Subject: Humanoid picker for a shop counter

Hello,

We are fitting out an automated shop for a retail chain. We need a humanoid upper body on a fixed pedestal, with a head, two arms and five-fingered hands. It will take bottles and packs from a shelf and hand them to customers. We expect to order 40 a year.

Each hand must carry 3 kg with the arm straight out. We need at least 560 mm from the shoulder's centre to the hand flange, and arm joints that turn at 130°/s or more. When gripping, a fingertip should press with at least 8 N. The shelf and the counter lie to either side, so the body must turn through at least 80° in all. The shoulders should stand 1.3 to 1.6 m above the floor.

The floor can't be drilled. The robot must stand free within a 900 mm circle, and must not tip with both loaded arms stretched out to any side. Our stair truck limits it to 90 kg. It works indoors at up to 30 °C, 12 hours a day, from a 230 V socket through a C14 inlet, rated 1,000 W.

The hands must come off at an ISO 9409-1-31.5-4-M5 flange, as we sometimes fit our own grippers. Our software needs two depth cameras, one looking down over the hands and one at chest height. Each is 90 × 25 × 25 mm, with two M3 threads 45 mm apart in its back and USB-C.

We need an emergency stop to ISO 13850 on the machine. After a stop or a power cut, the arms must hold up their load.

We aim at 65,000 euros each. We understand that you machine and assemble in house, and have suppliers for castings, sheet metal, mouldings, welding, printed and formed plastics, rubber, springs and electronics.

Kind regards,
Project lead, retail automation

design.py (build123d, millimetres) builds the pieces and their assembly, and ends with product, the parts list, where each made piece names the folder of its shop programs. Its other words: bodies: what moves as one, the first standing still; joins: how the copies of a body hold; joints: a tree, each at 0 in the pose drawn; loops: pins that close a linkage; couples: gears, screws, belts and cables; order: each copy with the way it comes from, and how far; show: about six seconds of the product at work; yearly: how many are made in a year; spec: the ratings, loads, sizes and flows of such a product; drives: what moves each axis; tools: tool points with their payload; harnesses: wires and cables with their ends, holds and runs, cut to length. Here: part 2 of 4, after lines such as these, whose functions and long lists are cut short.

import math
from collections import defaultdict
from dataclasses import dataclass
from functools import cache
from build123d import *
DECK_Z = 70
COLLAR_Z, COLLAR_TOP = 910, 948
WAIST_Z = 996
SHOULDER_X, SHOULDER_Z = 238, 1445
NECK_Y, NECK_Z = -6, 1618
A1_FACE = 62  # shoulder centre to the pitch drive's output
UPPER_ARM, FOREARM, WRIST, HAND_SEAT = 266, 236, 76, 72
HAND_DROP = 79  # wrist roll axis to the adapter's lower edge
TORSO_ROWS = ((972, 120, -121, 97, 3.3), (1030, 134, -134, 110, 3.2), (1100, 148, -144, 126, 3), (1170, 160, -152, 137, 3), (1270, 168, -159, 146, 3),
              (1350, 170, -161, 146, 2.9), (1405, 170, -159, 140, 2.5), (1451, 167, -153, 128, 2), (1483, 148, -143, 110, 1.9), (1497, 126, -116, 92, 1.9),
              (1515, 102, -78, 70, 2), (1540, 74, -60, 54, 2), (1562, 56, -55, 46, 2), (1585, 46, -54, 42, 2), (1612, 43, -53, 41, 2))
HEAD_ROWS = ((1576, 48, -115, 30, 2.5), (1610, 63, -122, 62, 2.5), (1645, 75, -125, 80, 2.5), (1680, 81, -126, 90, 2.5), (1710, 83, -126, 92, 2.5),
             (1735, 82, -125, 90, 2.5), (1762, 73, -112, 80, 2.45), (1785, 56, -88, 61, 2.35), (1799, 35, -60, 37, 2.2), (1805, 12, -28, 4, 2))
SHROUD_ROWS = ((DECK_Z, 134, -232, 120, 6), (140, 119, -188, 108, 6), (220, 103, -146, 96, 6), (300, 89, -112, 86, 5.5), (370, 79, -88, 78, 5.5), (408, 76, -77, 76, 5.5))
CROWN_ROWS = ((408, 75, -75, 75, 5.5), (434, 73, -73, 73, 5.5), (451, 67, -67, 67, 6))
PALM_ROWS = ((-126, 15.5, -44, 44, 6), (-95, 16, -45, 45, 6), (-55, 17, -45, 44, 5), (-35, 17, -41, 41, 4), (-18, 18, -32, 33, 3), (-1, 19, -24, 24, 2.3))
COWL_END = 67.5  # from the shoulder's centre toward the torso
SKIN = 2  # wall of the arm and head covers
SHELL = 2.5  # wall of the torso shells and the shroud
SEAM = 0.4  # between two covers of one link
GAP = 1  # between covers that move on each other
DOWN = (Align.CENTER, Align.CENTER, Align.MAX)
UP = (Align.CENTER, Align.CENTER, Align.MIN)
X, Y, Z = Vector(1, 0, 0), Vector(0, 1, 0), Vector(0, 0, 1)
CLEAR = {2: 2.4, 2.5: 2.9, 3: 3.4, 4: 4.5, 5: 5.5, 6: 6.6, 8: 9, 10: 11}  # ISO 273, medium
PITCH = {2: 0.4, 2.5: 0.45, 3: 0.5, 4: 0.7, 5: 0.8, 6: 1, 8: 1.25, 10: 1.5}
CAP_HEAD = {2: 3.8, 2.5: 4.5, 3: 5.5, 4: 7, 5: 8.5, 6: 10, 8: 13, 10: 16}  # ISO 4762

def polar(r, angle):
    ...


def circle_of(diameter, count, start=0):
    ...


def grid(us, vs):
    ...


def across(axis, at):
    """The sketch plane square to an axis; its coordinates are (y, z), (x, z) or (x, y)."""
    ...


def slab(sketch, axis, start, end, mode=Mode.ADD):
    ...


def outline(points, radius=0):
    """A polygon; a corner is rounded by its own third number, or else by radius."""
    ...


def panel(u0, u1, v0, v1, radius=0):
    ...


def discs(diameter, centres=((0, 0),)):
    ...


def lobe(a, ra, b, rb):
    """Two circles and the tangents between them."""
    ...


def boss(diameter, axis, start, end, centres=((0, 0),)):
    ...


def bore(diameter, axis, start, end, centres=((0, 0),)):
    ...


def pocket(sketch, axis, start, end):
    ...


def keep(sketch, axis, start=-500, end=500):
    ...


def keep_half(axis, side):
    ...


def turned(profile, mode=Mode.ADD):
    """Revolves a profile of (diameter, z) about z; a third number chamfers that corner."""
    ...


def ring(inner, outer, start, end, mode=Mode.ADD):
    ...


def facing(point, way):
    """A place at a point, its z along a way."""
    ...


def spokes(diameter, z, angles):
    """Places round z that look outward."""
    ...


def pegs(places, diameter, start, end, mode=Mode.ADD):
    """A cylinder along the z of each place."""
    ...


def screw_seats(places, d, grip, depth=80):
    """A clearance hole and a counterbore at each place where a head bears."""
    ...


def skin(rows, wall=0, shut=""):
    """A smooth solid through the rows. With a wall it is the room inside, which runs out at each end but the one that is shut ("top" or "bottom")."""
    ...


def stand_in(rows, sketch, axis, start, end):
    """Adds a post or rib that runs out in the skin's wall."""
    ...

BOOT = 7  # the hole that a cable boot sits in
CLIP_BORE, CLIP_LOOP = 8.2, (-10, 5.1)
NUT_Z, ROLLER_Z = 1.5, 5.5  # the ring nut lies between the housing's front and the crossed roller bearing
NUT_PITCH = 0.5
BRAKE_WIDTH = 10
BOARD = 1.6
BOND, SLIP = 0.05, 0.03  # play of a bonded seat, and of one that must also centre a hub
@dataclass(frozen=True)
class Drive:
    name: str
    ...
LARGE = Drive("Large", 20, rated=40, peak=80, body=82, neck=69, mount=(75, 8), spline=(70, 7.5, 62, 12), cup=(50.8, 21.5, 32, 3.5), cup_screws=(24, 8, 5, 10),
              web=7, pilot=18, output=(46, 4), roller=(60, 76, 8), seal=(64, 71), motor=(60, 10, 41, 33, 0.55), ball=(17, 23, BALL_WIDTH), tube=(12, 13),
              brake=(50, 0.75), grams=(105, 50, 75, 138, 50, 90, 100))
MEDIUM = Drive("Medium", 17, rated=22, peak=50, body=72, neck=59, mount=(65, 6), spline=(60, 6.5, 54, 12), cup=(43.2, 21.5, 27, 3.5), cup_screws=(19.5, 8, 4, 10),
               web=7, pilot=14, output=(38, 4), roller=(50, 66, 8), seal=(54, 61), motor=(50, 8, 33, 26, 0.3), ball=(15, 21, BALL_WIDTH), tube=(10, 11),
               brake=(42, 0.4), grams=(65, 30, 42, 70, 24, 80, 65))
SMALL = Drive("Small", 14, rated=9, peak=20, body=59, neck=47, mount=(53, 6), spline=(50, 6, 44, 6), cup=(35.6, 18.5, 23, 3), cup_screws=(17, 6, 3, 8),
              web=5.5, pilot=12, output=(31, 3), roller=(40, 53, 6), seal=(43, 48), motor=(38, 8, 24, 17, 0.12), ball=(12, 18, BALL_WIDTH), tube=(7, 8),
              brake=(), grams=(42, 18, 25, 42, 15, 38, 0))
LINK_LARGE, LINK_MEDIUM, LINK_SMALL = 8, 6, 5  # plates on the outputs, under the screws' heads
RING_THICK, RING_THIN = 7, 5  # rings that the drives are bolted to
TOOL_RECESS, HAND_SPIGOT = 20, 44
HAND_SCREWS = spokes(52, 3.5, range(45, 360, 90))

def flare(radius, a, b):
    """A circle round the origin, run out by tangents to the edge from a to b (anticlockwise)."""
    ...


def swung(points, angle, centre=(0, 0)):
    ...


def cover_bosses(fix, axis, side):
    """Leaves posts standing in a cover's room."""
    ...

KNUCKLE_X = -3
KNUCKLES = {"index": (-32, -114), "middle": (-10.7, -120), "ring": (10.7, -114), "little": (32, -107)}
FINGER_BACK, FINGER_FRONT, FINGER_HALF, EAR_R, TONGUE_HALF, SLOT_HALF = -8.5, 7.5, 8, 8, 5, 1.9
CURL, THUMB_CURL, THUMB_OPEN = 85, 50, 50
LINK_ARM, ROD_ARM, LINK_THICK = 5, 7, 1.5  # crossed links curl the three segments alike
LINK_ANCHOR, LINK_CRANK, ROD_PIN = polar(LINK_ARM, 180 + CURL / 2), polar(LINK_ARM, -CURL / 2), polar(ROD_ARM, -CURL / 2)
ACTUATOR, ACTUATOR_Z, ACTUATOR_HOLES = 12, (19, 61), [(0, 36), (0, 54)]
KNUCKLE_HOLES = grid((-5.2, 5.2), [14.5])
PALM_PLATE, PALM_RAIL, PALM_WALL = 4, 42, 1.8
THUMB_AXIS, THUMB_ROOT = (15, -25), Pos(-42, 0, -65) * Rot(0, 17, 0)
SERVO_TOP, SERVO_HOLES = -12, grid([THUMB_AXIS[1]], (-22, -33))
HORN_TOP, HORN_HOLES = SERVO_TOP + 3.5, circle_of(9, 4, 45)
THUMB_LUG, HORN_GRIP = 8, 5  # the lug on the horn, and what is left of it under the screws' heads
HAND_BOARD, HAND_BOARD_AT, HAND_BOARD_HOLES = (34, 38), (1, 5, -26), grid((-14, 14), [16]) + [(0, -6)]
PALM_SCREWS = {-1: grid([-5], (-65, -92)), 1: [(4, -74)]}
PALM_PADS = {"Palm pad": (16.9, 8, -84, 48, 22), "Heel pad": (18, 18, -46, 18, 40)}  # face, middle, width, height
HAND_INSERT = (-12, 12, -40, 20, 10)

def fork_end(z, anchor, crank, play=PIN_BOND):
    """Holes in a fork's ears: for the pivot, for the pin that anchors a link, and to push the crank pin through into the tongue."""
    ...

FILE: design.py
def make_finger_actuator_rod():
    x, z = ROD_PIN
    with BuildPart() as rod:
        boss(4, "z", 9.3, ACTUATOR_Z[0] + 12, [(ACTUATOR / 2, 0)])
        slab(panel(2.8, 9.4, z - 2.5, z + 2.5, 2) + panel(5, 7, z, 11), "y", 0.2, 0.2 + LINK_THICK)
        pocket(lobe((x - 0.1, z), 1.03, (ROD_ARM + 0.1, z), 1.03), "y", 0, 2)
    return rod.part


def make_thumb_servo_case():
    x, y = THUMB_AXIS
    with BuildPart() as case:
        slab(outline([(KNUCKLE_X, y - 6), (x + 6, y - 6, 4), (x + 6, y + 6, 4), (KNUCKLE_X, y + 6)]), "z", SERVO_TOP, SERVO_TOP - 26)
        bore(5.1, "z", SERVO_TOP, SERVO_TOP - 8, [THUMB_AXIS])
        bore(2, "x", KNUCKLE_X, KNUCKLE_X + 5, SERVO_HOLES)
    return case.part


def make_thumb_servo_shaft():
    with BuildPart() as shaft:
        boss(5, "z", SERVO_TOP - 7.9, SERVO_TOP + 1)
        boss(13, "z", HORN_TOP - 3, HORN_TOP)
        bore(2, "z", HORN_TOP - 3, HORN_TOP, HORN_HOLES)
    return shaft.part


def make_thumb_base():
    """Built like a finger's knuckle; its lug lies square to the swing axis."""
    with BuildPart() as lug:
        slab(discs(18) + panel(-20, 0, -9, 9), "z", HORN_TOP, HORN_TOP + THUMB_LUG)
        bore(2.2, "z", HORN_TOP, HORN_TOP + THUMB_LUG, HORN_HOLES)
        bore(4.3, "z", HORN_TOP + HORN_GRIP, HORN_TOP + THUMB_LUG, HORN_HOLES)
    with BuildPart() as base:
        slab(outline([(FINGER_BACK, -9, 5), (14, -9, 2), (14, 9, 2), (FINGER_BACK, 9, 5)]), "z", -EAR_R, 70)
        keep(outline([(0, 0), (15, 19), (15, 68, 2), (-5, 68, 6), (-9, 5), (-6, 5)]) + discs(2 * EAR_R), "y")
        add(THUMB_ROOT.inverse() * lug.part)
        for side in (-1, 1):
            bore(2 * EAR_R + 6, "y", side * FINGER_HALF, side * 10)
        bore(2 * EAR_R + 3.6, "y", -TONGUE_HALF - 0.3, TONGUE_HALF + 0.3)
        pocket(panel(-6.3, 6.3, ACTUATOR_Z[0] - 0.3, ACTUATOR_Z[1] + 0.3) + panel(-2.5, 2.5, 0, 20), "x", 0, 16)
        pocket(panel(2, 8, 28, 52, 2.9), "y", -10, 10)  # window
        fork_end(0, swung([LINK_ANCHOR], -THUMB_OPEN)[0], ROD_PIN)
        screw_seats([facing((-3, *hole), -X) for hole in ACTUATOR_HOLES], 2, 3)
    return base.part


def handed(side):
    if side > 0:
        mirror(about=Plane.YZ, mode=Mode.REPLACE)


def hand_board_holes():
    return [(HAND_BOARD_AT[1] + u, HAND_BOARD_AT[2] + v) for u, v in HAND_BOARD_HOLES]


def finger_holes(holes):
    return [(y + u, z + v) for y, z in KNUCKLES.values() for u, v in holes]


def make_palm_frame(side):
    back = KNUCKLE_X - PALM_PLATE
    edge = [corner for y, z in KNUCKLES.values() for corner in ((y - 8.2, z + 11.2), (y + 8.2, z + 11.2))]
    with BuildPart() as frame:
        slab(outline([(-20, 0), (-21, -9, 6), (-30, -17, 3), (-30, -46, 4), (-PALM_RAIL, -49), (-PALM_RAIL, edge[0][1]), *edge[1:-1], (PALM_RAIL, edge[-1][1]),
                      (PALM_RAIL, -61), (31, -25, 10), (21, -9, 6), (20, 0)]), "x", back, KNUCKLE_X)
        bore(6.4, "x", back, KNUCKLE_X, grid((-20.6, 20.6), [-3.2]))  # run-outs for the cutter
        boss(HAND_SPIGOT - 0.04, "z", 0, HAND_DROP - HAND_SEAT)
        for way in (-1, 1):
            slab(panel(way * (PALM_RAIL - 3.4), way * PALM_RAIL, -86, -62), "x", KNUCKLE_X, 7.5)
            bore(2, "y", way * PALM_RAIL, way * (PALM_RAIL - 5.5), PALM_SCREWS[-1] + PALM_SCREWS[1])
        boss(4.4, "x", KNUCKLE_X, HAND_BOARD_AT[0], hand_board_holes())
        bore(2, "x", back, HAND_BOARD_AT[0], hand_board_holes())
        bore(CLEAR[2], "x", back, KNUCKLE_X, finger_holes(KNUCKLE_HOLES + ACTUATOR_HOLES) + SERVO_HOLES)
        bore(4.5, "x", back, back + 1, finger_holes(ACTUATOR_HOLES))
        for y in (-21.4, 0, 21.4):
            pocket(panel(y - 6, y + 6, -86, -48, 5), "x", back, KNUCKLE_X)
        bore(16, "z", 0, 10, [(7, 0)])  # cable way
        pegs(HAND_SCREWS, 2.5, -10, 0, Mode.SUBTRACT)
        handed(side)
    return frame.part


def palm_screws(half):
    return [facing((x, way * (PALM_RAIL + 1.2), z), Y * way) for way in (-1, 1) for x, z in PALM_SCREWS[half]]


def palm_shell(half):
    """half: -1 the back of the hand, 1 the palm."""
    add(skin(PALM_ROWS))
    for face, y, z, width, height in PALM_PADS.values() if half > 0 else ():
        slab(panel(y - width / 2, y + width / 2, z - height / 2, z + height / 2, 8), "x", 5, face)
    with BuildPart(mode=Mode.PRIVATE) as room:
        add(skin(PALM_ROWS, PALM_WALL))
        for way in (-1, 1):
            cover_bosses((PALM_RAIL, PALM_SCREWS[half]), "y", way)
    add(room.part, mode=Mode.SUBTRACT)
    keep_half("x", half)
    pocket(panel(-60, -13, -44, -7 if half < 0 else 20, 6), "x", -30, 30)  # for the thumb
    for y, z in KNUCKLES.values():
        pocket(panel(y - 10.8 - 10 * (y < -20), y + 10.8 + 10 * (y > 20), -140, z + (12 if half > 0 else -4)), "x", -30, 30)
    screw_seats(palm_screws(half), 2, 1.2, 5)


def make_hand_back(side):
    with BuildPart() as cover:
        palm_shell(-1)
        pocket(panel(*HAND_INSERT), "x", -30, 0)
        handed(side)
    return cover.part


def make_palm_cover(side):
    with BuildPart() as cover:
        palm_shell(1)
        handed(side)
    return cover.part


def make_hand_insert(side):
    with BuildPart() as insert:
        add(skin(PALM_ROWS))
        keep(panel(*HAND_INSERT), "x", -30, 0)
        add(skin(PALM_ROWS, PALM_WALL), mode=Mode.SUBTRACT)
        handed(side)
    return insert.part


def make_plain_board(size, holes, hole):
    with BuildPart() as board:
        Box(*size, BOARD, align=UP)
        bore(hole, "z", 0, BOARD, holes)
    return board.part


def make_hand_board():
    return make_plain_board(HAND_BOARD, HAND_BOARD_HOLES, 2.2)


# ---------------------------------------------------------------- pedestal, its own front toward -y
BASE_CENTRE = (0, -40)
FOOT, FEET = (50, 7), swung(circle_of(700, 6), 0, BASE_CENTRE)
BASE_PLATE = (780, 10)
BASE_TOP = FOOT[1] + BASE_PLATE[1]
DECK_WALL, DECK_SKIRT, DECK_RIM, DECK_OPENING, DECK_NOTCH = 3, 2.4, 10, 316, (66, 53)
DECK_POSTS, DIMPLES, DIMPLE = grid((-95, 95), [-195]) + grid((-105, 105), [92]), [(118, 196), (-245, -170)], 10
DECK_PROPS = [(-100, -325), (100, -325), (250, -225), (335, -40), (240, 140), (-40, 270), (-315, 20)]  # they carry a foot on the deck
COLUMN, COLUMN_WALL, COLUMN_R, COLUMN_SKIN = 125, 4, 20, 1.5
FOOT_TOP, FOOT_BOLTS = BASE_TOP + 15, circle_of(190, 8, 22.5)
HEAD_FLANGE, HEAD_FLANGE_Z, COLLAR_BOLTS = 168, (924, 934), grid((-72, 72), (-72, 72))
COLUMN_Z, SKIN_Z, RISER_Z = (FOOT_TOP - 2, HEAD_FLANGE_Z[0] + 2), (392, 920), 50
SKIN_SCREWS = [Pos(x * (COLUMN / 2 - COLUMN_R), COLUMN_R - COLUMN / 2) * place for x in (-1, 1) for z in range(469, 900, 140)
               for place in spokes(2 * (COLUMN_R + COLUMN_SKIN), z, [45 * x - 90])]
SHROUD_SCREWS, SHROUD_POSTS = grid((-70, 70), [317]), grid((-25, 25), (120, 340))
DRUM_SCREWS, DRUM_SPIGOT, WAIST_STEP, COLLAR_BOOT = circle_of(118, 8, 22.5), 88, WAIST_Z - LARGE.step, -74
# Under the deck: size, middle and screw holes of each supply.
DRIVE_SUPPLY = (237, 100, 41), (190, 0), grid((-114, 114), (-44, 44))
LOGIC_SUPPLY = (194, 55, 26), (285, 0), [(-92.5, -22), (92.5, 22)]
INLET_BRACKET, INLET_WINDOW = (32, 302, 60, 1.5), (47.5, 27.5)  # IEC 60320 C14 with switch
INLET_Y, INLET_Z, INLET_SCREWS, EARTH_STUD = 328, 39, grid((-24, 24), [312]), (70, 315)
BASE_TIES = {"riser": (140, -160), "stop": (-70, -172), "mains": (130, 250)}
STOP_BOX, STOP_SCREWS, STOP_GLAND = (-132, 189), [(-20, -27), (20, 27)], 20


def square(size, radius):
    return panel(-size / 2, size / 2, -size / 2, size / 2, radius)


def base_holes():
    """Tapped holes in the base plate, by thread."""
    supplies = [hole for _, middle, holes in (DRIVE_SUPPLY, LOGIC_SUPPLY) for hole in swung(holes, 90, middle)]
    return {10: FOOT_BOLTS, 4: DECK_POSTS + DECK_PROPS + DIMPLES + swung(STOP_SCREWS, 0, STOP_BOX) + supplies + INLET_SCREWS + [EARTH_STUD]}


def make_base_plate():
    with BuildPart() as plate:
        boss(BASE_PLATE[0], "z", FOOT[1], BASE_TOP, [BASE_CENTRE])
        for d, holes in base_holes().items():
            bore(d, "z", FOOT[1], BASE_TOP, holes)
    return plate.part


def make_rubber_foot():
    with BuildPart() as foot:
        turned([(0, 0), (FOOT[0], 0), (FOOT[0] - 8, -FOOT[1]), (0, -FOOT[1])])
    return foot.part


def deck_form(wall, skirt):
    """The deck's outside, or with the walls of top and skirt the room under it."""
    top = DECK_Z - wall
    with BuildPart(mode=Mode.PRIVATE) as form:
        half = outline([(0, DECK_RIM), (406 - skirt, DECK_RIM), (403.5 - skirt, 52 - 0.63 * wall, 9 - wall), (367.5 - 0.24 * wall, top, 15 - wall), (0, top)])
        revolve(across("y", BASE_CENTRE[1]) * half, Axis(BASE_CENTRE, Z))
        with Locations(*((x, y, top) for x, y in DIMPLES)):
            Cone(28 + 0.4 * wall, 38 + 0.4 * wall, DIMPLE, align=DOWN, mode=Mode.SUBTRACT)
        fillet([edge for edge in form.edges().group_by(Axis.Z)[-1] if edge.length < 300], 8 - wall)
    return form.part


def make_deck():
    with BuildPart() as deck:
        add(deck_form(0, 0))
        add(deck_form(DECK_WALL, DECK_SKIRT), mode=Mode.SUBTRACT)
        bore(DECK_OPENING, "z", DECK_RIM, DECK_Z, [BASE_CENTRE])
        bore(5.5, "z", DECK_RIM, DECK_Z, DECK_POSTS + DIMPLES + swung(STOP_SCREWS, 0, STOP_BOX))
        bore(STOP_GLAND + 2, "z", DECK_RIM, DECK_Z, [STOP_BOX])
        pocket(panel(-DECK_NOTCH[0] / 2, DECK_NOTCH[0] / 2, 0, DECK_NOTCH[1]), "y", 340, 370)  # for the mains plug
    return deck.part


STUD = 6


def make_standoff(d, length):
    with BuildPart() as standoff:
        with BuildSketch():
            RegularPolygon(CAP_HEAD[d] / 2, 6, major_radius=False)
        extrude(amount=length)
        boss(d, "z", 0, -STUD)
        bore(d, "z", length, length - 2.5 * d)
    return standoff.part


def make_insert(d, length):
    with BuildPart() as insert:
        ring(d, d + 1, -length, 0)
    return insert.part


def make_foot_flange():
    with BuildPart() as flange:
        boss(220, "z", BASE_TOP, FOOT_TOP)
        pocket(square(COLUMN + 0.4, COLUMN_R), "z", COLUMN_Z[0], FOOT_TOP)
        bore(100, "z", BASE_TOP, FOOT_TOP)
        bore(CLEAR[10], "z", BASE_TOP, FOOT_TOP, FOOT_BOLTS)
    return flange.part


def make_column_tube():
    with BuildPart() as tube:
        slab(square(COLUMN, COLUMN_R) - square(COLUMN - 2 * COLUMN_WALL, COLUMN_R - COLUMN_WALL), "z", *COLUMN_Z)
        pegs([Rot(0, 0, turn) * place for turn in (0, 180) for place in SKIN_SCREWS], 3, -8, 0, Mode.SUBTRACT)
        bore(4, "y", 0, COLUMN, SHROUD_POSTS)
        bore(CABLE_PORT, "y", 0, -COLUMN, [(0, RISER_Z)])
    return tube.part


def make_head_flange():
    with BuildPart() as flange:
        slab(square(HEAD_FLANGE, 8), "z", *HEAD_FLANGE_Z)
        pocket(square(COLUMN + 0.4, COLUMN_R), "z", HEAD_FLANGE_Z[0], COLUMN_Z[1])
        bore(108, "z", *HEAD_FLANGE_Z)
        bore(8, "z", *HEAD_FLANGE_Z, COLLAR_BOLTS)
    return flange.part


def make_column_skin():
    """The front one; turned round, it is the rear."""
    with BuildPart() as sheet:
        slab(square(COLUMN + 2 * COLUMN_SKIN, COLUMN_R + COLUMN_SKIN) - square(COLUMN, COLUMN_R), "z", *SKIN_Z)
        keep_half("y", -1)
        pegs(SKIN_SCREWS, CLEAR[3], -3, 1, Mode.SUBTRACT)
    return sheet.part


def make_collar():
    with BuildPart() as collar:
        with BuildSketch(Plane.XY.offset(COLLAR_Z)) as plan:
            RectangleRounded(176, 176, 10)
            with Locations((0, -80), (0, 80)):
                Circle(18)
            fillet(plan.vertices().filter_by_position(Axis.X, -20, 20), 9)
        extrude(amount=COLLAR_TOP - COLLAR_Z)
        pocket(square(HEAD_FLANGE + 0.4, 7), "z", COLLAR_Z, HEAD_FLANGE_Z[1])
        bore(DRUM_SPIGOT, "z", COLLAR_Z, COLLAR_TOP)
        pocket(panel(-8, 8, COLLAR_BOOT - 8, 0, 7), "z", COLLAR_Z, COLLAR_TOP - 5)  # the way for the waist's bus
        bore(BOOT, "z", COLLAR_Z, COLLAR_TOP, [(0, COLLAR_BOOT)])
        bore(CLEAR[8], "z", COLLAR_Z, COLLAR_TOP, COLLAR_BOLTS)
        bore(4, "z", COLLAR_Z, COLLAR_TOP, DRUM_SCREWS)
    return collar.part


def make_waist_drum():
    under, top = WAIST_STEP - RING_THICK, WAIST_Z - GAP
    with BuildPart() as drum:
        turned([(LARGE.neck, under), (DRUM_SPIGOT - 0.05, under, 0.5), (DRUM_SPIGOT - 0.05, COLLAR_TOP), (127, COLLAR_TOP), (127, WAIST_STEP, 0.5), (110, WAIST_STEP),
                (110, top, 1), (102, top), (102, WAIST_STEP), (LARGE.neck, WAIST_STEP, 0.4)])
        bore(CLEAR[3], "z", under, WAIST_STEP, LARGE.mount_holes)
        bore(CLEAR[4], "z", under, WAIST_STEP, DRUM_SCREWS)
    return drum.part


def make_supply(size, holes):
    """A fanless supply that is cooled by the plate; its terminals lie at both ends."""
    length, width, height = size
    with BuildPart() as supply:
        Box(length, width, 3, align=UP)
        Box(length - 18, width, height, align=UP)
        Box(length, width - 22, 20, align=UP)
        bore(CLEAR[4], "z", 0, 3, holes)
    return supply.part


def make_inlet_bracket():
    (half, front, top, t), (wide, high) = INLET_BRACKET, INLET_WINDOW
    with BuildPart() as bracket:
        slab(outline([(front, BASE_TOP), (INLET_Y, BASE_TOP, 2 * t), (INLET_Y, top), (INLET_Y - t, top), (INLET_Y - t, BASE_TOP + t, t), (front, BASE_TOP + t)]), "x", -half, half)
        pocket(panel(-wide / 2, wide / 2, INLET_Z - high / 2, INLET_Z + high / 2, 1), "y", INLET_Y - t, INLET_Y)
        bore(CLEAR[4], "z", BASE_TOP, BASE_TOP + 2, INLET_SCREWS)
    return bracket.part


def make_mains_inlet():
    with BuildPart() as inlet:
        slab(panel(-25.75, 25.75, -15.5, 15.5, 2), "z", 0, 3)
        slab(panel(-23.65, 23.65, -13.65, 13.65, 2), "z", 0, -22)
        slab(outline([(-24.3, -1.5), (24.3, -1.5), (23, -9), (-23, -9)]), "y", -5, 5)  # catches
        pocket(outline([(-21.5, -12), (-10, -12), (-5.5, -7), (-5.5, 7), (-10, 12), (-21.5, 12)], 1), "z", 3, -14)
        slab(panel(11, 22, -9, 9, 1), "z", 3, 6)  # rocker
    return inlet.part


def make_stop_box():
    with BuildPart() as box:
        slab(square(68, 6), "z", 0, 27)
        boss(STOP_GLAND, "y", 34, 52, [(0, 13.5)])
        boss(STOP_GLAND, "z", 0, -12)  # through the deck
        screw_seats([Pos(*hole, 4) for hole in STOP_SCREWS], 4, 4)
    return box.part


def make_stop_lid():
    with BuildPart() as lid:
        slab(square(68, 6), "z", 27, 53)
        boss(29.5, "z", 53, 64)
        bore(CAP_HEAD[4] + 0.9, "z", 27, 53, STOP_SCREWS)
    return lid.part


def make_stop_button():
    with BuildPart() as button:
        turned([(0, 64), (22, 64), (22, 73), (40, 78), (40, 92, 4), (0, 92)])
    return button.part


def make_tie_mount():
    with BuildPart() as mount:
        slab(square(19, 2), "z", 0, 1.5)
        slab(panel(-5, 5, -3, 3), "z", 1.5, 5)
        pocket(panel(-2.5, 2.5, 1.5, 3.5), "y", -3, 3)
    return mount.part


# ---------------------------------------------------------------- torso frame
FLOOR_Z, WALL_X, WALL_Y, TOP_Z = (1026, 1034), (85, 93), 62, (1497, 1503)
BACK_WALL, FRONT_PLATE = 6, 6
SUPPORT_SCREWS, SUPPORT_SPIGOT = circle_of(94, 6), 76
CUP_SCREWS, CUP_SPIGOT = circle_of(95, 6, 30), 86
FLOOR_SCREWS, TOP_SCREWS, BACK_SCREWS, FRONT_SCREWS = (-48, -16, 16, 48), (-28, 28), (1055, 1180, 1255, 1355, 1455), (1385, 1420, 1455)
FLANK_SCREWS, SHELL_TABS, SHELL_TAB_Y = grid([0], (1112, 1340)), (1150, 1285), 47
POWER_BOARD, POWER_BOARD_Z, POWER_BOARD_HOLES = (140, 110), 1125, grid((-65, 65), (-50, 50))
CONTROLLER = (110, 56, 26), 1232, grid((-45, 45), (-18, 18))
COMPUTER = (110, 110, 72), 1330, grid((-37.5, 37.5), (-37.5, 37.5))  # VESA 75
FANS, FAN_HOLES = grid((-36, 36), [1428]), grid((-25, 25), (-25, 25))
SPEAKER_Y, SPEAKER_HOLES = -82, grid((-32, 32), [0])
CHEST_CAMERA_Z, CAMERA_HOLES = 1466, grid((-22.5, 22.5), [0])
LEG_PLUG, WAIST_LOOP, RISER_POST, TIE_POSTS = (-111, 30), (-56, 42), (-CLIP_LOOP[0], 1050), grid((-70, 70), [1203])
TIE_BARS, TIE_HOLES = (1226, 1340), (-30, -20, -10, 10, 20, 30)
NECK_SERVO, NECK_CASE_HOLES, NECK_OUTPUT_HOLES = (44, 38), circle_of(36, 4, 45), circle_of(19, 4, 45)
NECK_FOOT, NECK_CHEEK = TOP_Z[1] + NECK_SERVO[1], -20
YOKE_SCREW, SLEEVE_SCREWS = (102, 9), grid((-151, 151), [SHOULDER_Z + 43])
WALL_EDGES = (-sum(WALL_X) / 2, sum(WALL_X) / 2)


def make_torso_support():
    floor, top = WAIST_Z + LINK_LARGE, FLOOR_Z[0]
    with BuildPart() as support:
        turned([(LARGE.pilot, WAIST_Z, 0.4), (106, WAIST_Z, 0.5), (106, top, 0.5), (SUPPORT_SPIGOT - 0.3, top), (SUPPORT_SPIGOT - 0.3, top + 4, 0.5), (68, top + 4, 0.5),
                (68, floor), (LARGE.pilot, floor, 1)])
        bore(CLEAR[4], "z", WAIST_Z, floor, LARGE.output_holes)
        bore(3.05, "z", WAIST_Z, floor, [LARGE.dowel])
        bore(5, "z", top, top - 11, SUPPORT_SCREWS)
    return support.part


def make_floor_plate():
    with BuildPart() as plate:
        slab(outline([(-126, -108, 55), (126, -108, 55), (126, 82, 42), (-126, 82, 42)]), "z", *FLOOR_Z)
        bore(SUPPORT_SPIGOT, "z", *FLOOR_Z)
        bore(CLEAR[5], "z", *FLOOR_Z, SUPPORT_SCREWS)
        bore(CLEAR[4], "z", *FLOOR_Z, grid(WALL_EDGES, FLOOR_SCREWS))
        bore(CLEAR[3], "z", *FLOOR_Z, swung(SPEAKER_HOLES, 0, (0, SPEAKER_Y)))
        bore(32, "z", *FLOOR_Z, [(0, SPEAKER_Y)])
        bore(BOOT, "z", *FLOOR_Z, [WAIST_LOOP])
        bore(CLEAR[5], "z", *FLOOR_Z, [LEG_PLUG])
    return plate.part


def make_side_wall():
    """The left one; turned round, it is the right."""
    middle = WALL_EDGES[1]
    with BuildPart() as wall:
        slab(outline([(-WALL_Y, FLOOR_Z[1]), (WALL_Y, FLOOR_Z[1]), (WALL_Y, TOP_Z[0], 25), (-WALL_Y, TOP_Z[0], 25)]), "x", *WALL_X)
        for low, high in ((1058, 1104), (1120, 1220), (1232, 1332), (1348, 1382)):
            pocket(panel(-39, 39, low, high, 12), "x", *WALL_X)
        bore(3.4, "x", *WALL_X, grid(TIE_HOLES, TIE_BARS))
        bore(CUP_SPIGOT, "x", *WALL_X, [(0, SHOULDER_Z)])
        bore(CLEAR[4], "x", *WALL_X, swung(CUP_SCREWS, 0, (0, SHOULDER_Z)))
        bore(3, "x", *WALL_X, FLANK_SCREWS + grid((-SHELL_TAB_Y, SHELL_TAB_Y), SHELL_TABS))
        bore(4, "z", FLOOR_Z[1], FLOOR_Z[1] + 11, grid([middle], FLOOR_SCREWS))
        bore(4, "z", TOP_Z[0], TOP_Z[0] - 9, grid([middle], TOP_SCREWS))
        for side in (-1, 1):
            bore(4, "y", side * WALL_Y, side * (WALL_Y - 10), grid([middle], {*BACK_SCREWS, *FRONT_SCREWS}))
    return wall.part


def make_back_wall():
    faces = WALL_Y, WALL_Y + BACK_WALL
    with BuildPart() as wall:
        slab(panel(-WALL_X[1] - 4, WALL_X[1] + 4, FLOOR_Z[1] + 1, 1464, 4), "y", *faces)
        for x, z in grid((-1, 1), SHELL_TABS):
            pocket(panel(x * (WALL_X[1] - 1), x * 110, z - 14, z + 14, 3), "y", *faces)  # for the back shell's tabs
        bore(CLEAR[4], "y", *faces, grid(WALL_EDGES, BACK_SCREWS) + [hole for _, z, holes in (CONTROLLER, COMPUTER) for hole in swung(holes, 0, (0, z))])
        bore(3, "y", *faces, swung(POWER_BOARD_HOLES, 0, (0, POWER_BOARD_Z)))
        bore(56, "y", *faces, FANS + [(0, COMPUTER[1])])
        bore(4, "y", *faces, [hole for fan in FANS for hole in swung(FAN_HOLES, 0, fan)] + [RISER_POST, *TIE_POSTS])
        pocket(panel(-50, 50, 1085, 1165, 12), "y", *faces)
        for x, z in TIE_POSTS:
            pocket(panel(x - 11, x + 11, z + 4, z + 44, 6), "y", *faces)  # for the outside cables
    return wall.part


def make_front_plate():
    faces = -WALL_Y - FRONT_PLATE, -WALL_Y
    with BuildPart() as plate:
        slab(panel(-WALL_X[1] - 3, WALL_X[1] + 3, 1375, 1473, 8), "y", *faces)
        pocket(panel(-68, 68, 1395, 1450, 15), "y", *faces)
        bore(CLEAR[4], "y", *faces, grid(WALL_EDGES, FRONT_SCREWS))
        bore(CLEAR[3], "y", *faces, swung(CAMERA_HOLES, 0, (0, CHEST_CAMERA_Z)))
    return plate.part


def make_top_plate():
    edge = [(WALL_X[1], -37, 3), (WALL_X[1], -14, 3), (107, -14, 4), (107, 14, 4), (WALL_X[1], 14, 3), (WALL_X[1], 37, 3)]
    with BuildPart() as plate:
        slab(outline(edge + [(-x, -y, r) for x, y, r in edge]), "z", *TOP_Z)
        bore(CLEAR[4], "z", *TOP_Z, grid(WALL_EDGES, TOP_SCREWS))
        bore(CLEAR[3], "z", *TOP_Z, swung(NECK_CASE_HOLES, 0, (0, NECK_Y)))
        bore(3, "z", *TOP_Z, grid(*((-v, v) for v in YOKE_SCREW)))
        bore(36, "z", *TOP_Z, grid((-55, 55), [0]))
    return plate.part


def make_drive_cup():
    """Built in its drive's frame."""
    foot, inside = SHOULDER_X - A1_FACE - WALL_X[1], LARGE.step + RING_THICK
    with BuildPart() as cup:
        turned([(LARGE.neck, LARGE.step, 0.4), (88, LARGE.step, 1), (88, foot - 9), (103, foot - 9, 0.5), (103, foot), (CUP_SPIGOT - 0.05, foot), (CUP_SPIGOT - 0.05, foot + 3, 0.5),
                (82, foot + 3), (82, inside), (LARGE.neck, inside)])
        bore(CLEAR[3], "z", LARGE.step, inside, LARGE.mount_holes)
        bore(4, "z", foot - 9, foot, swung(CUP_SCREWS, 90))
    return cup.part


def make_power_board():
    return make_plain_board(POWER_BOARD, POWER_BOARD_HOLES, 3.2)


# Sockets on the fronts of the two computers: kind and place.
COMPUTER_PORTS = {"power": ("barrel", 44, -40), "link": ("RJ45", 22, -40), "speaker": ("USB-A", -10, -42), "crown": ("USB-A", -38, -42), "chest": ("USB-A", 30, 10), "eyes": ("USB-A", -30, 10)}
CONTROLLER_PORTS = {"link": ("RJ45", 36, -8), "bus": ("JST PH 9", -10, -16)}
MOUTHS = {"barrel": (7, 7), "RJ45": (12, 7), "USB-A": (13, 6), "JST PH 9": (20, 5)}


def make_computer(size, holes, ports):
    with BuildPart() as case:
        slab(panel(-size[0] / 2, size[0] / 2, -size[1] / 2, size[1] / 2, 5), "z", 0, size[2])
        bore(4, "z", 0, 8, holes)
        for kind, x, y in ports.values():
            with Locations((x, y, size[2])):
                Box(*MOUTHS[kind], 8, align=DOWN, mode=Mode.SUBTRACT)
    return case.part


def make_fan():
    with BuildPart() as fan:
        slab(square(60, 4) - discs(57), "z", 0, 25)
        boss(29, "z", 0, 23)
        for angle in range(0, 360, 120):
            slab(outline(swung([(10, -1.5), (29, -1.5), (29, 1.5), (10, 1.5)], angle)), "z", 0, 2.4)
        with Locations(*(Rot(0, 0, 360 * k / 7) * Pos(19, 0, 13) * Rot(50, 0, 0) for k in range(7))):
            Box(16, 20, 1)
        bore(4.3, "z", 0, 25, FAN_HOLES)
    return fan.part


def make_speakerphone():
    with BuildPart() as unit:
        slab(panel(-38, 38, -20, 20, 6), "z", 0, 22)
        bore(30, "z", 0, 3)
        bore(3, "z", 0, 7, SPEAKER_HOLES)
    return unit.part


def make_depth_camera():
    """90 x 25 x 25, its back on z = 0."""
    with BuildPart() as camera:
        slab(lobe((-32.5, 0), 12.5, (32.5, 0), 12.5), "z", 0, 25)
        pocket(lobe((-32.5, 0), 10.5, (32.5, 0), 10.5), "z", 23, 25)
        bore(3, "z", 0, 7, CAMERA_HOLES)
    return camera.part


def make_camera_glass():
    with BuildPart() as front:
        slab(lobe((-32.5, 0), 10.5, (32.5, 0), 10.5), "z", 23, 25)
        bore(9, "z", 24, 25, grid((-32, -11, 18, 33), [0]))
    return front.part


def make_leg_plug():
    x, y = LEG_PLUG
    with BuildPart() as plug:
        boss(20, "z", FLOOR_Z[0], 1004, [LEG_PLUG])
        slab(outline([(30, 1019), (14, 1005), (19, 968), (55, 956), (86, 976), (74, 985)], 3), "x", x - 23, x + 2)
        slab(outline([(20, 972), (-3, 932, 3), (10, 926, 3), (56, 960)]), "x", x - 23, x - 11)
        slab(outline([(86, 980), (117, 956, 7), (89, 939, 7), (66, 966)]) - outline([(85, 972), (106, 956), (90, 947), (76, 964)], 3), "x", x - 18, x - 12)  # pull loop
        bore(5, "z", FLOOR_Z[0], FLOOR_Z[0] - 10, [LEG_PLUG])
    return plug.part


def make_dust_cap():
    with BuildPart() as case:
        slab(panel(-21, 21, -12, 12, 4), "z", 0, 16)
    return case.part


# ---------------------------------------------------------------- neck and head frame
HEAD_SHEET, HEAD_FRAME_Y, HEAD_FRAME_END = 4, (-88, 58), -24
HEAD_FRAME_X = NECK_CHEEK + NECK_SERVO[1]
EYES_Z, EYES_HOLES, EYES_TIE = 1698, grid((-8, 8), [0]), grid((-18, -10), [1657])
FACE_SCREWS, HELMET_SCREWS = grid([0], (1644, 1748)), grid([0], (1674, 1726))
CROWN_CAMERA = Pos(0, -88, 1809) * Rot(90 + 42, 0, 0) * Pos(0, 0, -25)
CROWN_SEAT, CROWN_SCREWS = 1803, grid([0], (-26, -2))
HELMET_TIE = Pos(-68.5, 61, 1724) * Rot(0, 0, 148) * Rot(0, 85.5, 0) * Rot(0, 0, -17)  # the camera's cable runs along its x


def make_neck_servo_case():
    diameter, length = NECK_SERVO
    with BuildPart() as case:
        turned([(0, 0), (diameter, 0, 1), (diameter, length - 2, 1), (26.1, length - 2), (26.1, length - 6), (28.1, length - 6), (28.1, length - 9.1), (0, length - 9.1)])
        bore(3, "z", 0, 7, NECK_CASE_HOLES)
    return case.part


def make_neck_servo_output():
    length = NECK_SERVO[1]
    with BuildPart() as output:
        turned([(0, length - 9.05), (28, length - 9.05), (28, length - 6.05), (26, length - 6.05), (26, length), (0, length)])
        bore(3, "z", length, length - 7, NECK_OUTPUT_HOLES)
    return output.part


def make_neck_bracket():
    """Built round the point where the neck's axes cross."""
    foot, outer = NECK_FOOT - NECK_Z, NECK_CHEEK - 5
    with BuildPart() as bracket:
        slab(flare(15, (NECK_CHEEK, 11), (NECK_CHEEK, -11)) + panel(outer, NECK_CHEEK, -11, 11), "z", foot, foot + 5)
        slab(flare(22, (-11, foot + 30), (11, foot + 30)) + panel(-11, 11, foot, foot + 30), "x", outer, NECK_CHEEK)
        bore(CLEAR[3], "z", foot, foot + 5, NECK_OUTPUT_HOLES)
        bore(CLEAR[3], "x", outer, NECK_CHEEK, NECK_CASE_HOLES)
        bore(22, "x", outer, NECK_CHEEK)
    return bracket.part


def head_frame_side():
    front, rear = HEAD_FRAME_Y
    return (outline([(front, 1636), (-76, 1636, 4), (-62, 1651, 8), (-34, 1647, 8), (NECK_Y - 14, NECK_Z - 15, 11), (NECK_Y + 14, NECK_Z - 15, 11), (22, 1648, 8), (44, 1665, 8), (rear, 1665),
                     (rear, 1735), (40, 1735, 10), (-60, 1757, 10), (front, 1757)]) - outline([(-66, 1668), (10, 1664), (34, 1684), (34, 1720), (-66, 1740)], 8))


def make_head_frame():
    (front, rear), inner, t = HEAD_FRAME_Y, HEAD_FRAME_X, HEAD_SHEET
    with BuildPart() as frame:
        slab(outline([(HEAD_FRAME_END, front), (inner + t, front, 2 * t), (inner + t, rear, 2 * t), (HEAD_FRAME_END, rear), (HEAD_FRAME_END, rear - t), (inner, rear - t, t),
                      (inner, front + t, t), (HEAD_FRAME_END, front + t)]), "z", 1600, 1760)
        keep(head_frame_side(), "x")
        bore(CLEAR[3], "x", inner, inner + t, swung(NECK_OUTPUT_HOLES, 0, (NECK_Y, NECK_Z)))
        bore(CLEAR[3], "y", front, front + t, FACE_SCREWS + EYES_TIE + swung(EYES_HOLES, 0, (0, EYES_Z)))
        bore(3, "y", rear - t, rear, HELMET_SCREWS)
    return frame.part


def make_stereo_camera():
    with BuildPart() as camera:
        slab(panel(-40, 40, -11, 11, 4), "z", 0, 15)
        boss(14, "z", 15, 22, grid((-30, 30), [0]))
        bore(3, "z", 0, 7, EYES_HOLES)
    return camera.part


def make_camera_bracket():
    with BuildPart() as back:
        slab(panel(-29, 29, -8, 15, 5), "z", -3, 0)
        bore(CLEAR[3], "z", -3, 0, CAMERA_HOLES)
    with BuildPart() as bracket:
        slab(panel(-17, 17, -66, 8, 12), "z", CROWN_SEAT, CROWN_SEAT + 7)
        slab(outline([(-58, CROWN_SEAT + 2), (-36, CROWN_SEAT + 2), (-48, 1826, 12), (-73, 1833), (-58, 1818)]), "x", -7, 7)
        boss(15, "x", -11, 11, [(-50, 1816)])
        add(CROWN_CAMERA * back.part)
        screw_seats([Pos(*hole, CROWN_SEAT + 4) for hole in CROWN_SCREWS], 3, 4)
    return bracket.part


# ---------------------------------------------------------------- shells of shroud, torso and head, cut from their skins by outlines seen from the side
CHEST_SIDE = ((-200, 1530), (-120, 1500), (-107, 1482, 15), (-62, 1474, 2), (-79, 1445, 40), (-79, 1410, 40), (-45, 1375, 2), (-72, 1350, 40), (-85, 1240, 300), (-84, 1097, 8),
              (-45, 1084, 100), (0, 1082), (0, 1043), (-62, 1043, 60), (-108, 1017, 50), (-124, 975), (-200, 975))
BACK_SIDE = ((200, 1530), (96, 1500), (85, 1482, 15), (58, 1474, 2), (72, 1445, 40), (72, 1410, 40), (45, 1375, 2), (58, 1335, 60), (74, 1255, 200), (74, 1098, 8),
             (40, 1085, 80), (SEAM, 1082), (SEAM, 1043), (50, 1040, 80), (85, 1029, 30), (106, 1005), (200, 1005))
FACE_SIDE = ((-200, 1830), (-90, 1800), (-63, 1779, 30), (-14, 1755, 25), (-6, 1696, 200), (-12, 1647, 12), (-52, 1633, 15), (-79, 1594), (-117, 1586), (-200, 1586))
HELMET_SIDE = ((-100, 1900), (-100, 1700), (-79, 1594), (-8, 1610), (35, 1619), (200, 1630), (200, 1900))
FLANK_TOP = 1375
SHELL_SPLIT = 1335  # chest and back are printed in two, bonded and painted over
VISOR = (-63, 63, 1649, 1726, 30)
SCOOP_Y, AIR_INLET_Z = -124, 1035
CABLE_PORT, BACK_PORTS = 22, {"crown": (-70, 136.5, 1212), "stop": (42, 140, 1212)}


def grown(sketch, amount=SEAM):
    with BuildSketch(mode=Mode.PRIVATE) as shape:
        add(sketch)
        offset(amount=amount)
    return shape.sketch


def shell_patch(rows, wall, sketch, axis, start=-500, end=500, shut=""):
    add(skin(rows))
    keep(sketch, axis, start, end)
    add(skin(rows, wall, shut), mode=Mode.SUBTRACT)


def make_shroud(side):
    top, clear = SHROUD_ROWS[-1][0], COLUMN + 2 * COLUMN_SKIN
    with BuildPart() as shroud:
        shell_patch(SHROUD_ROWS, SHELL, panel(side * SEAM / 2, side * 300, DECK_Z + 0.6, 500), "x")
        stand_in(SHROUD_ROWS, panel(-100, 100, side * SEAM / 2, side * 100) - square(clear + 5.4, COLUMN_R + 4.2), "z", top - 4, top)  # holds the crown's lip
        if side < 0:
            stand_in(SHROUD_ROWS, discs(12, SHROUD_SCREWS), "y", 0, -200)
            screw_seats([facing((x, -4, z), -Y) for x, z in SHROUD_SCREWS], 4, 4, 200)
            pocket(panel(-8, 8, DECK_Z + 4, DECK_Z + 8, 1.9), "y", -200, -300)
        else:
            stand_in(SHROUD_ROWS, discs(12, SHROUD_SCREWS), "y", 0, 200)
            bore(5, "y", 0, 10, SHROUD_SCREWS)
            stand_in(SHROUD_ROWS, discs(13, SHROUD_POSTS), "y", COLUMN / 2, 200)
            screw_seats([facing((x, COLUMN / 2 + 4, z), Y) for x, z in SHROUD_POSTS], 4, 4)
    return shroud.part


def make_shroud_crown():
    """The front half; turned round, it is the rear."""
    low, clear = CROWN_ROWS[0][0], COLUMN + 2 * COLUMN_SKIN
    with BuildPart() as crown:
        add(skin(CROWN_ROWS))
        pocket(square(200, 0), "z", low - 1, low + 1)
        slab(square(clear + 5, COLUMN_R + 4), "z", low - 7, low + 2)
        slab(square(clear + 11, COLUMN_R + 7), "z", low, low + 2)
        slab(square(clear + 9, COLUMN_R + 6), "z", low - 7, low - 4.2)
        pocket(square(clear + 0.4, COLUMN_R + 1.7), "z", low - 7, low + 50)
        pocket(square(clear + 10, COLUMN_R + 14), "z", low + 4, low + 28)
        keep_half("y", -1)
    return crown.part


def chest_round():
    return discs(40, [(0, 1361)])


def chest_drop():
    return lobe((0, 1310), 20, (0, 1230), 15) + lobe((0, 1230), 15, (0, 1172), 5)

def torso_shell(side_view, upper):
    """The part of the chest or back above or below the split, with its bonding rib; the lower one has the tabs that hold both."""
    way = math.copysign(1, side_view[0][0])
    shell_patch(TORSO_ROWS, SHELL, outline(side_view) & panel(-300, 300, SHELL_SPLIT, 1600 if upper else 900), "x")
    with BuildPart(mode=Mode.PRIVATE) as rib:
        stand_in(TORSO_ROWS, panel(-200, 200, way * 80, way * 200), "z", SHELL_SPLIT, SHELL_SPLIT + (3 if upper else -3))
        add(skin(TORSO_ROWS[2:7], 10), mode=Mode.SUBTRACT)
    add(rib.part)
    for x, z in grid((-1, 1), () if upper else SHELL_TABS):
        stand_in(TORSO_ROWS, lobe((way * SHELL_TAB_Y, z), 7, (way * 170, z), 24), "x", x * WALL_X[1], x * (WALL_X[1] + 4))
        bore(CLEAR[3], "x", x * WALL_X[1], x * (WALL_X[1] + 4), [(way * SHELL_TAB_Y, z)])


def make_chest_upper():
    with BuildPart() as chest:
        torso_shell(CHEST_SIDE, upper=True)
        pocket(lobe((-37, CHEST_CAMERA_Z), 10, (37, CHEST_CAMERA_Z), 10), "y", -100, -200)
        pocket(chest_round(), "y", -100, -200)
    return chest.part


def make_chest_lower():
    scoop = outline([(-42, 1041, 3), (-33, 1003, 8), (33, 1003, 8), (42, 1041, 3)])
    with BuildPart() as chest:
        torso_shell(CHEST_SIDE, upper=False)
        stand_in(TORSO_ROWS, grown(scoop, SHELL), "y", SCOOP_Y, -200)
        pocket(scoop, "y", SCOOP_Y - SHELL, -200)
        pocket(panel(-38, 38, AIR_INLET_Z - 4, AIR_INLET_Z + 4, 3), "y", SCOOP_Y, -200)  # air inlet
        pocket(chest_drop(), "y", -100, -200)
    return chest.part


def make_air_filter():
    with BuildPart() as mat:
        slab(panel(-42, 42, -8, 8, 2), "z", 0, 3)
    return mat.part


def make_back_upper():
    with BuildPart() as back:
        torso_shell(BACK_SIDE, upper=True)
        for (x, z), step in grid(FANS, range(-24, 25, 8)):
            pocket(panel(x - 27, x + 27, z + step - 2, z + step + 2, 1.9), "y", 80, 200)  # air outlet
    return back.part


def make_back_lower():
    with BuildPart() as back:
        torso_shell(BACK_SIDE, upper=False)
        bore(CABLE_PORT, "y", 80, 200, [(x, z) for x, _, z in BACK_PORTS.values()])
    return back.part


def make_port_grommet():
    with BuildPart() as grommet:
        turned([(CABLE_PORT - 3, -4.5, 0.6), (CABLE_PORT - BOND, -4.5), (CABLE_PORT - BOND, 4), (CABLE_PORT + 3, 4), (CABLE_PORT + 3, 5.5, 0.6), (CABLE_PORT - 3, 5.5, 0.6)])
    return grommet.part


def make_chest_insert(sketch):
    with BuildPart() as insert:
        shell_patch(TORSO_ROWS, SHELL, sketch, "y", -100, -200)
    return insert.part


def make_flank(side):
    with BuildPart() as flank:
        shell_patch(TORSO_ROWS, SHELL, panel(-100, 100, 1060, FLANK_TOP - SEAM) - grown(outline(CHEST_SIDE)) - grown(outline(BACK_SIDE)), "x", 0, side * 200)
        stand_in(TORSO_ROWS, discs(11, FLANK_SCREWS), "x", side * WALL_X[1], side * 200)
        screw_seats([facing((side * (WALL_X[1] + 4), *hole), X * side) for hole in FLANK_SCREWS], 3, 4)
    return flank.part


def make_yoke(side):
    reach, posts = SHOULDER_X - COWL_END - GAP, grid((-YOKE_SCREW[0], YOKE_SCREW[0]), [side * YOKE_SCREW[1]])
    with BuildPart() as yoke:
        add(skin(TORSO_ROWS))
        keep(panel(side * SEAM / 2, side * 150, FLANK_TOP, 1700) - grown(outline(CHEST_SIDE if side < 0 else BACK_SIDE)), "x", -reach, reach)
        slab(discs(98, [(0, SHOULDER_Z)]) & panel(side * SEAM / 2, side * 60, 1300, 1600), "x", -reach, reach)
        add(skin(TORSO_ROWS, SHELL), mode=Mode.SUBTRACT)
        bore(98 - 2 * SHELL, "x", -SHOULDER_X, SHOULDER_X, [(0, SHOULDER_Z)])
        stand_in(TORSO_ROWS, discs(10, posts), "z", TOP_Z[1], 1600)
        screw_seats([Pos(*post, TOP_Z[1] + 3) for post in posts], 3, 3)
        with BuildPart(mode=Mode.PRIVATE) as lugs:
            boss(8, "y", 0, side * 40, SLEEVE_SCREWS)
            keep(discs(96, [(0, SHOULDER_Z)]), "x")
        add(lugs.part)
        if side < 0:
            screw_seats([facing((x, -4, z), -Y) for x, z in SLEEVE_SCREWS], 2.5, 4)
        else:
            bore(3.5, "y", 0, 6, SLEEVE_SCREWS)
    return yoke.part


def make_face_shell():
    with BuildPart() as face:
        shell_patch(HEAD_ROWS, SKIN, outline(FACE_SIDE), "x", shut="top")
        pocket(panel(*VISOR), "y", -40, -200)
        for x, z in FACE_SCREWS:
            stand_in(HEAD_ROWS, lobe((x - 4.5, z), 4.5, (x + 4.5, z), 4.5), "y", HEAD_FRAME_Y[0], -200)
        bore(4, "y", HEAD_FRAME_Y[0], HEAD_FRAME_Y[0] - 8, FACE_SCREWS)
    return face.part


def make_visor():
    with BuildPart() as visor:
        shell_patch(HEAD_ROWS, SKIN, panel(*VISOR), "y", -40, -200, shut="top")
    return visor.part


def make_helmet():
    with BuildPart() as helmet:
        shell_patch(HEAD_ROWS, SKIN, outline(HELMET_SIDE) - grown(outline(FACE_SIDE)), "x", shut="top")
        slab(panel(-25, 25, -44, 20, 22), "z", CROWN_SEAT - 7, CROWN_SEAT - 2.5)
        slab(panel(-19, 19, -37, 13, 18), "z", CROWN_SEAT - 3, CROWN_SEAT)
        pocket(square(200, 0), "z", CROWN_SEAT, 1900)
        bore(4, "z", CROWN_SEAT - 7, CROWN_SEAT, CROWN_SCREWS)
        pegs([HELMET_TIE * Pos(0, side * 4) for side in (-1, 1)], 3.2, -8, 0, Mode.SUBTRACT)
        stand_in(HEAD_ROWS, discs(16, HELMET_SCREWS), "y", HEAD_FRAME_Y[1], 200)
        screw_seats([facing((x, HEAD_FRAME_Y[1] + 4, z), Y) for x, z in HELMET_SCREWS], 3, 4)
    return helmet.part


# ---------------------------------------------------------------- the list of pieces
PIECES, COPIES, BODIES = {}, defaultdict(list), defaultdict(list)
JOINS, JOINTS, COUPLES, LOOPS, DRIVES, TOOLS, HARNESSES = [], [], [], [], [], [], []
ORANGE, BLACK, GREY = "#e8440f paint", "#121214 paint", "#6b6662 paint"
ANODISED, BRIGHT = "black anodised aluminium", "aluminium"
STRONG, PLAIN = "aluminium 7075-T6", "aluminium 6061-T6"
AHEAD = (0, -300, 0)
SCREWS = {"Cap": "ISO4762", "Button": "ISO7380", "Flat": "ISO10642"}


def made(material, finish, *names, **more):
    for name in names:
        PIECES[name] = {"folder": name.lower().replace(" ", "_"), "material": material, "finish": finish, **more}


def bought(what, finish, grams, **more):
    """grams: the mass of each piece of the unit, by name."""
    for name, mass in grams.items():
        PIECES[name] = {"bought": what, "finish": finish, "grams": mass, **more}


def tapped(d, holes, start, end, axis="z", pitch=None, male=False):
    point = lambda hole, at: xyz(across(axis, at).from_local_coords(hole))
    return [{"male": male, "d": d, "pitch": pitch or PITCH[d], "from": point(hole, start), "to": point(hole, end)} for hole in holes]


def xyz(vector):
    return [round(v, 5) for v in vector]


def at(frame, x=0, y=0, z=0):
    return xyz((frame * Pos(x, y, z)).position)


def toward(frame, way):
    return xyz((frame * Pos(way)).position - frame.position)


def axes(origin, x, z):
    return Plane(origin=origin, x_dir=x, z_dir=z).location


def heads(frame, holes, axis, level, side):
    """Places of screws whose heads bear at a level and look to one side along the axis."""
    return [frame * facing(across(axis, level).from_local_coords(hole), {"x": X, "y": Y, "z": Z}[axis] * side) for hole in holes]


class Bench:
    """A list of assembly steps. Putting a piece on it places a copy, gives it to a body and writes the step."""

    def __init__(self, name=""):
        self.name, self.steps = name, []

    def together(self, items, way, travel=30, then=None):
        """items: (piece, place, body). then: a second move, where the first doesn't lead into the open."""
        names = []
        for piece, place, body in items:
            COPIES[piece].append(place)
            names.append(f"{piece}-{len(COPIES[piece])}")
            BODIES[body].append(names[-1])
        self.steps.append({"put": names, **({"path": [xyz(Vector(*way) * travel), xyz(then)]} if then else {"from": xyz(way), "travel": travel})})
        return names

    def put(self, piece, place, body, way, travel=30, then=None, **joins):
        """way: where it comes from, in the piece's own frame. joins: such as press="Shaft-1"."""
        [name] = self.together([(piece, place, body)], toward(place, way), travel, then)
        JOINS.extend([name, other, kind] for kind, other in joins.items())
        return name

    def screws(self, kind, d, length, places, body, sunk=0, then=None):
        """sunk: how deep the heads lie in their counterbores."""
        piece, ways = f"{kind} screw M{d:g}x{length}", defaultdict(list)
        PIECES[piece] = {"bought": f"{SCREWS[kind]} M{d:g}x{length}"}
        for place in places:
            ways[tuple(round(v, 4) for v in toward(place, Z))].append((piece, place, body))
        return [name for way, items in ways.items() for name in self.together(items, way, length + d + sunk + 2, then)]

    def mount(self, group, way, travel):
        self.steps += [{"group": group.name, "steps": group.steps}, {"put": ["@" + group.name], "from": xyz(way), "travel": travel}]


def hinge(name, on, moves, frame, axis, limits=None, angle=0):
    """limits are the robot's own; angle is where the joint stands as drawn."""
    JOINTS.append({"name": name, "type": "hinge", "on": on, "moves": moves, "at": at(frame), "axis": toward(frame, axis),
                   **({"range": [limit - angle for limit in limits]} if limits else {})})


# Free lengths of each harness, from end to hold to end.
CUT_LENGTHS = {
    "large motor leads": (20,),
    "brake leads": (9,),
    "mains": (165, 105, 170, 260),
    "supply stop": (260, 565),
    "riser": (75, 185, 1280, 125, 125),
    "waist bus": (90, 190, 95),
    "arm bus": (90, 120, 110),
    "fan lead": (100, 120, 115),
    "computer power": (260,),
    "controller bus": (80,),
    "Ethernet": (170,),
    "yaw bus": (130, 120, 210),
    "pitch bus": (95,),
    "speaker USB": (270,),
    "chest USB": (160,),
    "eyes USB": (31, 190, 330),
    "crown USB": (185, 690, 230),
    "relay stop": (195, 1335),
    "medium motor leads": (20,),
    "small motor leads": (9,),
    "shoulder bus": (125, 61),
    "fork bus": (150, 160),
    "upper arm bus": (55, 75),
    "elbow bus": (125, 65),
    "forearm bus": (145, 26, 50),
    "wrist bus": (32, 65, 195, 50, 34),
    "index lead": (45,),
    "middle lead": (38,),
    "ring lead": (29,),
    "little lead": (31,),
    "thumb lead": (65,),
    "thumb swing lead": (45,),
    "hand bus": (195,),
}
BUS = (("+48V", "red"), ("GND", "black"), ("CANH", "white"), ("CANL", "blue"))


def harness(name, after, ends, way, wires=(), holds=None, **more):
    """way: ends, holds and points in turn; the free lengths between them come from CUT_LENGTHS."""
    lengths, runs = iter(CUT_LENGTHS.get(name) or CUT_LENGTHS.get(name.partition(" ")[2], ())), []
    for run in way if isinstance(way, tuple) else (way,):
        via = []
        for stop in (stops := run["via"] if isinstance(run, dict) else run)[:-1]:
            via += [stop, next(lengths, 0)] if isinstance(stop, str) else [stop]
        runs.append({**(run if isinstance(run, dict) else {}), "via": [*via, stops[-1]]})
    HARNESSES.append({"name": name, **({"after": after} if after else {}), "ends": ends, "holds": holds or {}, "runs": runs, "wires": list(wires), **more})


def sleeved(*way, cover="sleeve"):
    return {"via": way, "cover": cover}


def bus_wires(gauge, amps, branch=""):
    """branch: the power board's name for a bus that starts there."""
    source = {"+48V": f"+48V_{branch}>", "CANH": f"{branch}_H>", "CANL": f"{branch}_L>"} if branch else {}
    return [[source.get(net, "") + net, f"a.{pin}", f"b.{pin}", f"AWG{gauge if pin < 3 else 26} PTFE {colour}", amps if pin < 3 else 0.05] for pin, (net, colour) in enumerate(BUS, 1)]


def tie(copy, frame, point, along, **more):
    return {"tie": copy, "at": at(frame, *point), "along": toward(frame, along), **more}


bought("strain relief boot for a 3 mm cable in a 7 mm hole", "black rubber", {"Cable boot": 0.3}, material="rubber NBR")
bought("long strain relief boot for a 3 mm cable in a 7 mm hole", "black rubber", {"Long boot": 0.4}, material="rubber NBR")
bought("strain relief boot for a 5 mm conduit in a 7 mm hole", "black rubber", {"Conduit boot": 0.2}, material="rubber NBR")


def boot(bench, place, body, host, piece="Cable boot"):
    """Bonds a boot into its hole, and returns it as a hold."""
    return {"by": bench.put(piece, place, body, Z, 8, glue=host), "at": at(place, 0, 0, -1), "along": toward(place, Z)}


def leads(name, part, board, ref, frame, level, holes, nets, size, amps):
    """A motor's or brake's own leads, straight back through the cap and soldered into the board."""
    middle = [sum(hole[k] for hole in holes) / len(holes) for k in (0, 1)]
    ends = {"a": {"on": part, "by": "lead", "at": at(frame, *middle, level), "out": toward(frame, Z), "row": toward(frame, (Vector(*holes[-1]) - Vector(*holes[0])).normalized()), "pitch": 1.2},
            "b": {"board": board, "ref": ref, "by": "solder", "out": toward(frame, -Z)}}
    harness(name, board, ends, ["a", "b"], [[net, f"a.{k}", f"b.{k}", f"{size} {colour}", amps] for k, (net, colour) in enumerate(nets, 1)])


# ---------------------------------------------------------------- a drive, built on its own bench
bought("insulating shoulder bush, bore 3, for a 3.8 mm hole", "white plastic", {"Lead bush": 0.02}, material="PA6")
for size in (LARGE, MEDIUM, SMALL):
    n, (spline_g, cup_g, plug_g, stator_g, rotor_g, roller_g, brake_g) = size.name, size.grams
    made(STRONG, ANODISED, f"{n} housing", threads=tapped(size.thread, [(0, 0)], NUT_Z, ROLLER_Z, pitch=NUT_PITCH))
    made(STRONG, ANODISED, f"{n} ring nut", threads=tapped(size.thread, [(0, 0)], NUT_Z, ROLLER_Z, pitch=NUT_PITCH, male=True))
    made(STRONG, BRIGHT, f"{n} output flange", f"{n} rear cap")
    made("stainless steel 303", "stainless steel", f"{n} rotor shaft", f"{n} seal sleeve")
    made("stainless steel 304", "stainless steel", f"{n} wire tube")
    made("FR4", "green", f"{n} drive board")
    bought(f"strain wave reducer, hollow cup component set {size.frame}, 100 to 1, {size.rated} N m", "bright steel",
           {f"{n} circular spline": spline_g, f"{n} flexspline": cup_g, f"{n} wave generator": plug_g}, material="alloy steel")
    motor = "frameless torque motor {0} x {1}, bore {3}, {4} N m, 48 V, 16 poles".format(*size.motor)
    bought(motor, "copper", {f"{n} stator": stator_g}, material="electrical steel")
    bought(motor, "nickel", {f"{n} magnet rotor": rotor_g}, material="steel ring with neodymium magnets")
    bought("thin crossed roller bearing {} x {} x {}".format(*size.roller), "ground steel",
           {f"{n} roller bearing inner ring": 0.45 * roller_g, f"{n} roller bearing outer ring": 0.55 * roller_g}, material="bearing steel")
    bought("thin section ball bearing, 67 series, sealed, {} x {} x {}".format(*size.ball), "ground steel",
           {f"{n} ball bearing inner ring": 1.5, f"{n} ball bearing outer ring": 2}, material="bearing steel")
    bought(f"wave washer for a {size.ball[1]} mm bearing, 0.5 fitted, 1.2 free", "blackened steel", {f"{n} wave washer": 0.2}, material="spring steel")
    bought(f"nylon cable bush {size.tube[0]} x {size.tube[0] + 2} x 1.5", "white plastic", {f"{n} mouth ring": 0.05}, material="PA6")
    bought("shaft seal {} x {} x 3, NBR".format(*size.seal), "black rubber", {f"{n} lip seal": 2}, material="rubber NBR")
    bought(f"magnetic encoder ring {size.tube[1] + 19} on a hub, neodymium, 16 poles on its face", "dark grey plastic", {f"{n} motor encoder ring": 4}, material="steel")
    bought(f"magnetic encoder ring {size.tube[1] + 10}, neodymium, two sine poles on its face, absolute", "dark grey plastic", {f"{n} output encoder ring": 2}, material="steel")
    if size.brake:
        brake = f"spring-applied brake {size.brake[1]} N m, 48 V 6 W, hollow, {size.brake[0]} x {BRAKE_WIDTH}"
        bought(brake, "zinc steel", {f"{n} brake body": brake_g - 6}, material="mild steel S235", threads=tapped(2, size.brake_holes, size.back - 0.8, size.back - 5.8))
        bought(brake, "blackened steel", {f"{n} brake disc": 6}, material="steel")


@dataclass
class Fitted:
    """A finished drive: its bench, where its housing lies, and its board."""
    size: Drive
    bench: Bench
    frame: Location
    housing: str
    board: str

    def plug(self, ref, **more):
        return {"board": self.board, "ref": ref, "keyed": "either socket will do: both are on one bus", **more}

    def tube(self):
        """The way from the second socket through the wire tube to the output face."""
        top = self.size.board_z
        return [at(self.frame, 2, 0, top + 3.5), at(self.frame, 0, 0, top - 3), at(self.frame, 0, 0, top / 2), at(self.frame)]

    def over_edge(self, angle):
        """The way from the housing's neck round the board's edge."""
        top, r = self.size.board_z, self.size.neck / 2
        return [at(self.frame, *polar(r + out, angle), top + up) for out, up in ((1.2, 0), (-1, 3.3), (-7, 4.2))]

    def taped(self, angle):
        return {"by": "tape", "on": self.housing, "at": at(self.frame, *polar(self.size.neck / 2 + 1.2, angle), self.size.back - 0.5), "along": toward(self.frame, Z), "after": "@" + self.bench.name}

    def bolt(self, bench, body, grip, then=None):
        bench.screws("Cap", 3, grip + 5, heads(self.frame, self.size.mount_holes, "z", self.size.step + grip, 1), body, 25 if then else 0, then)
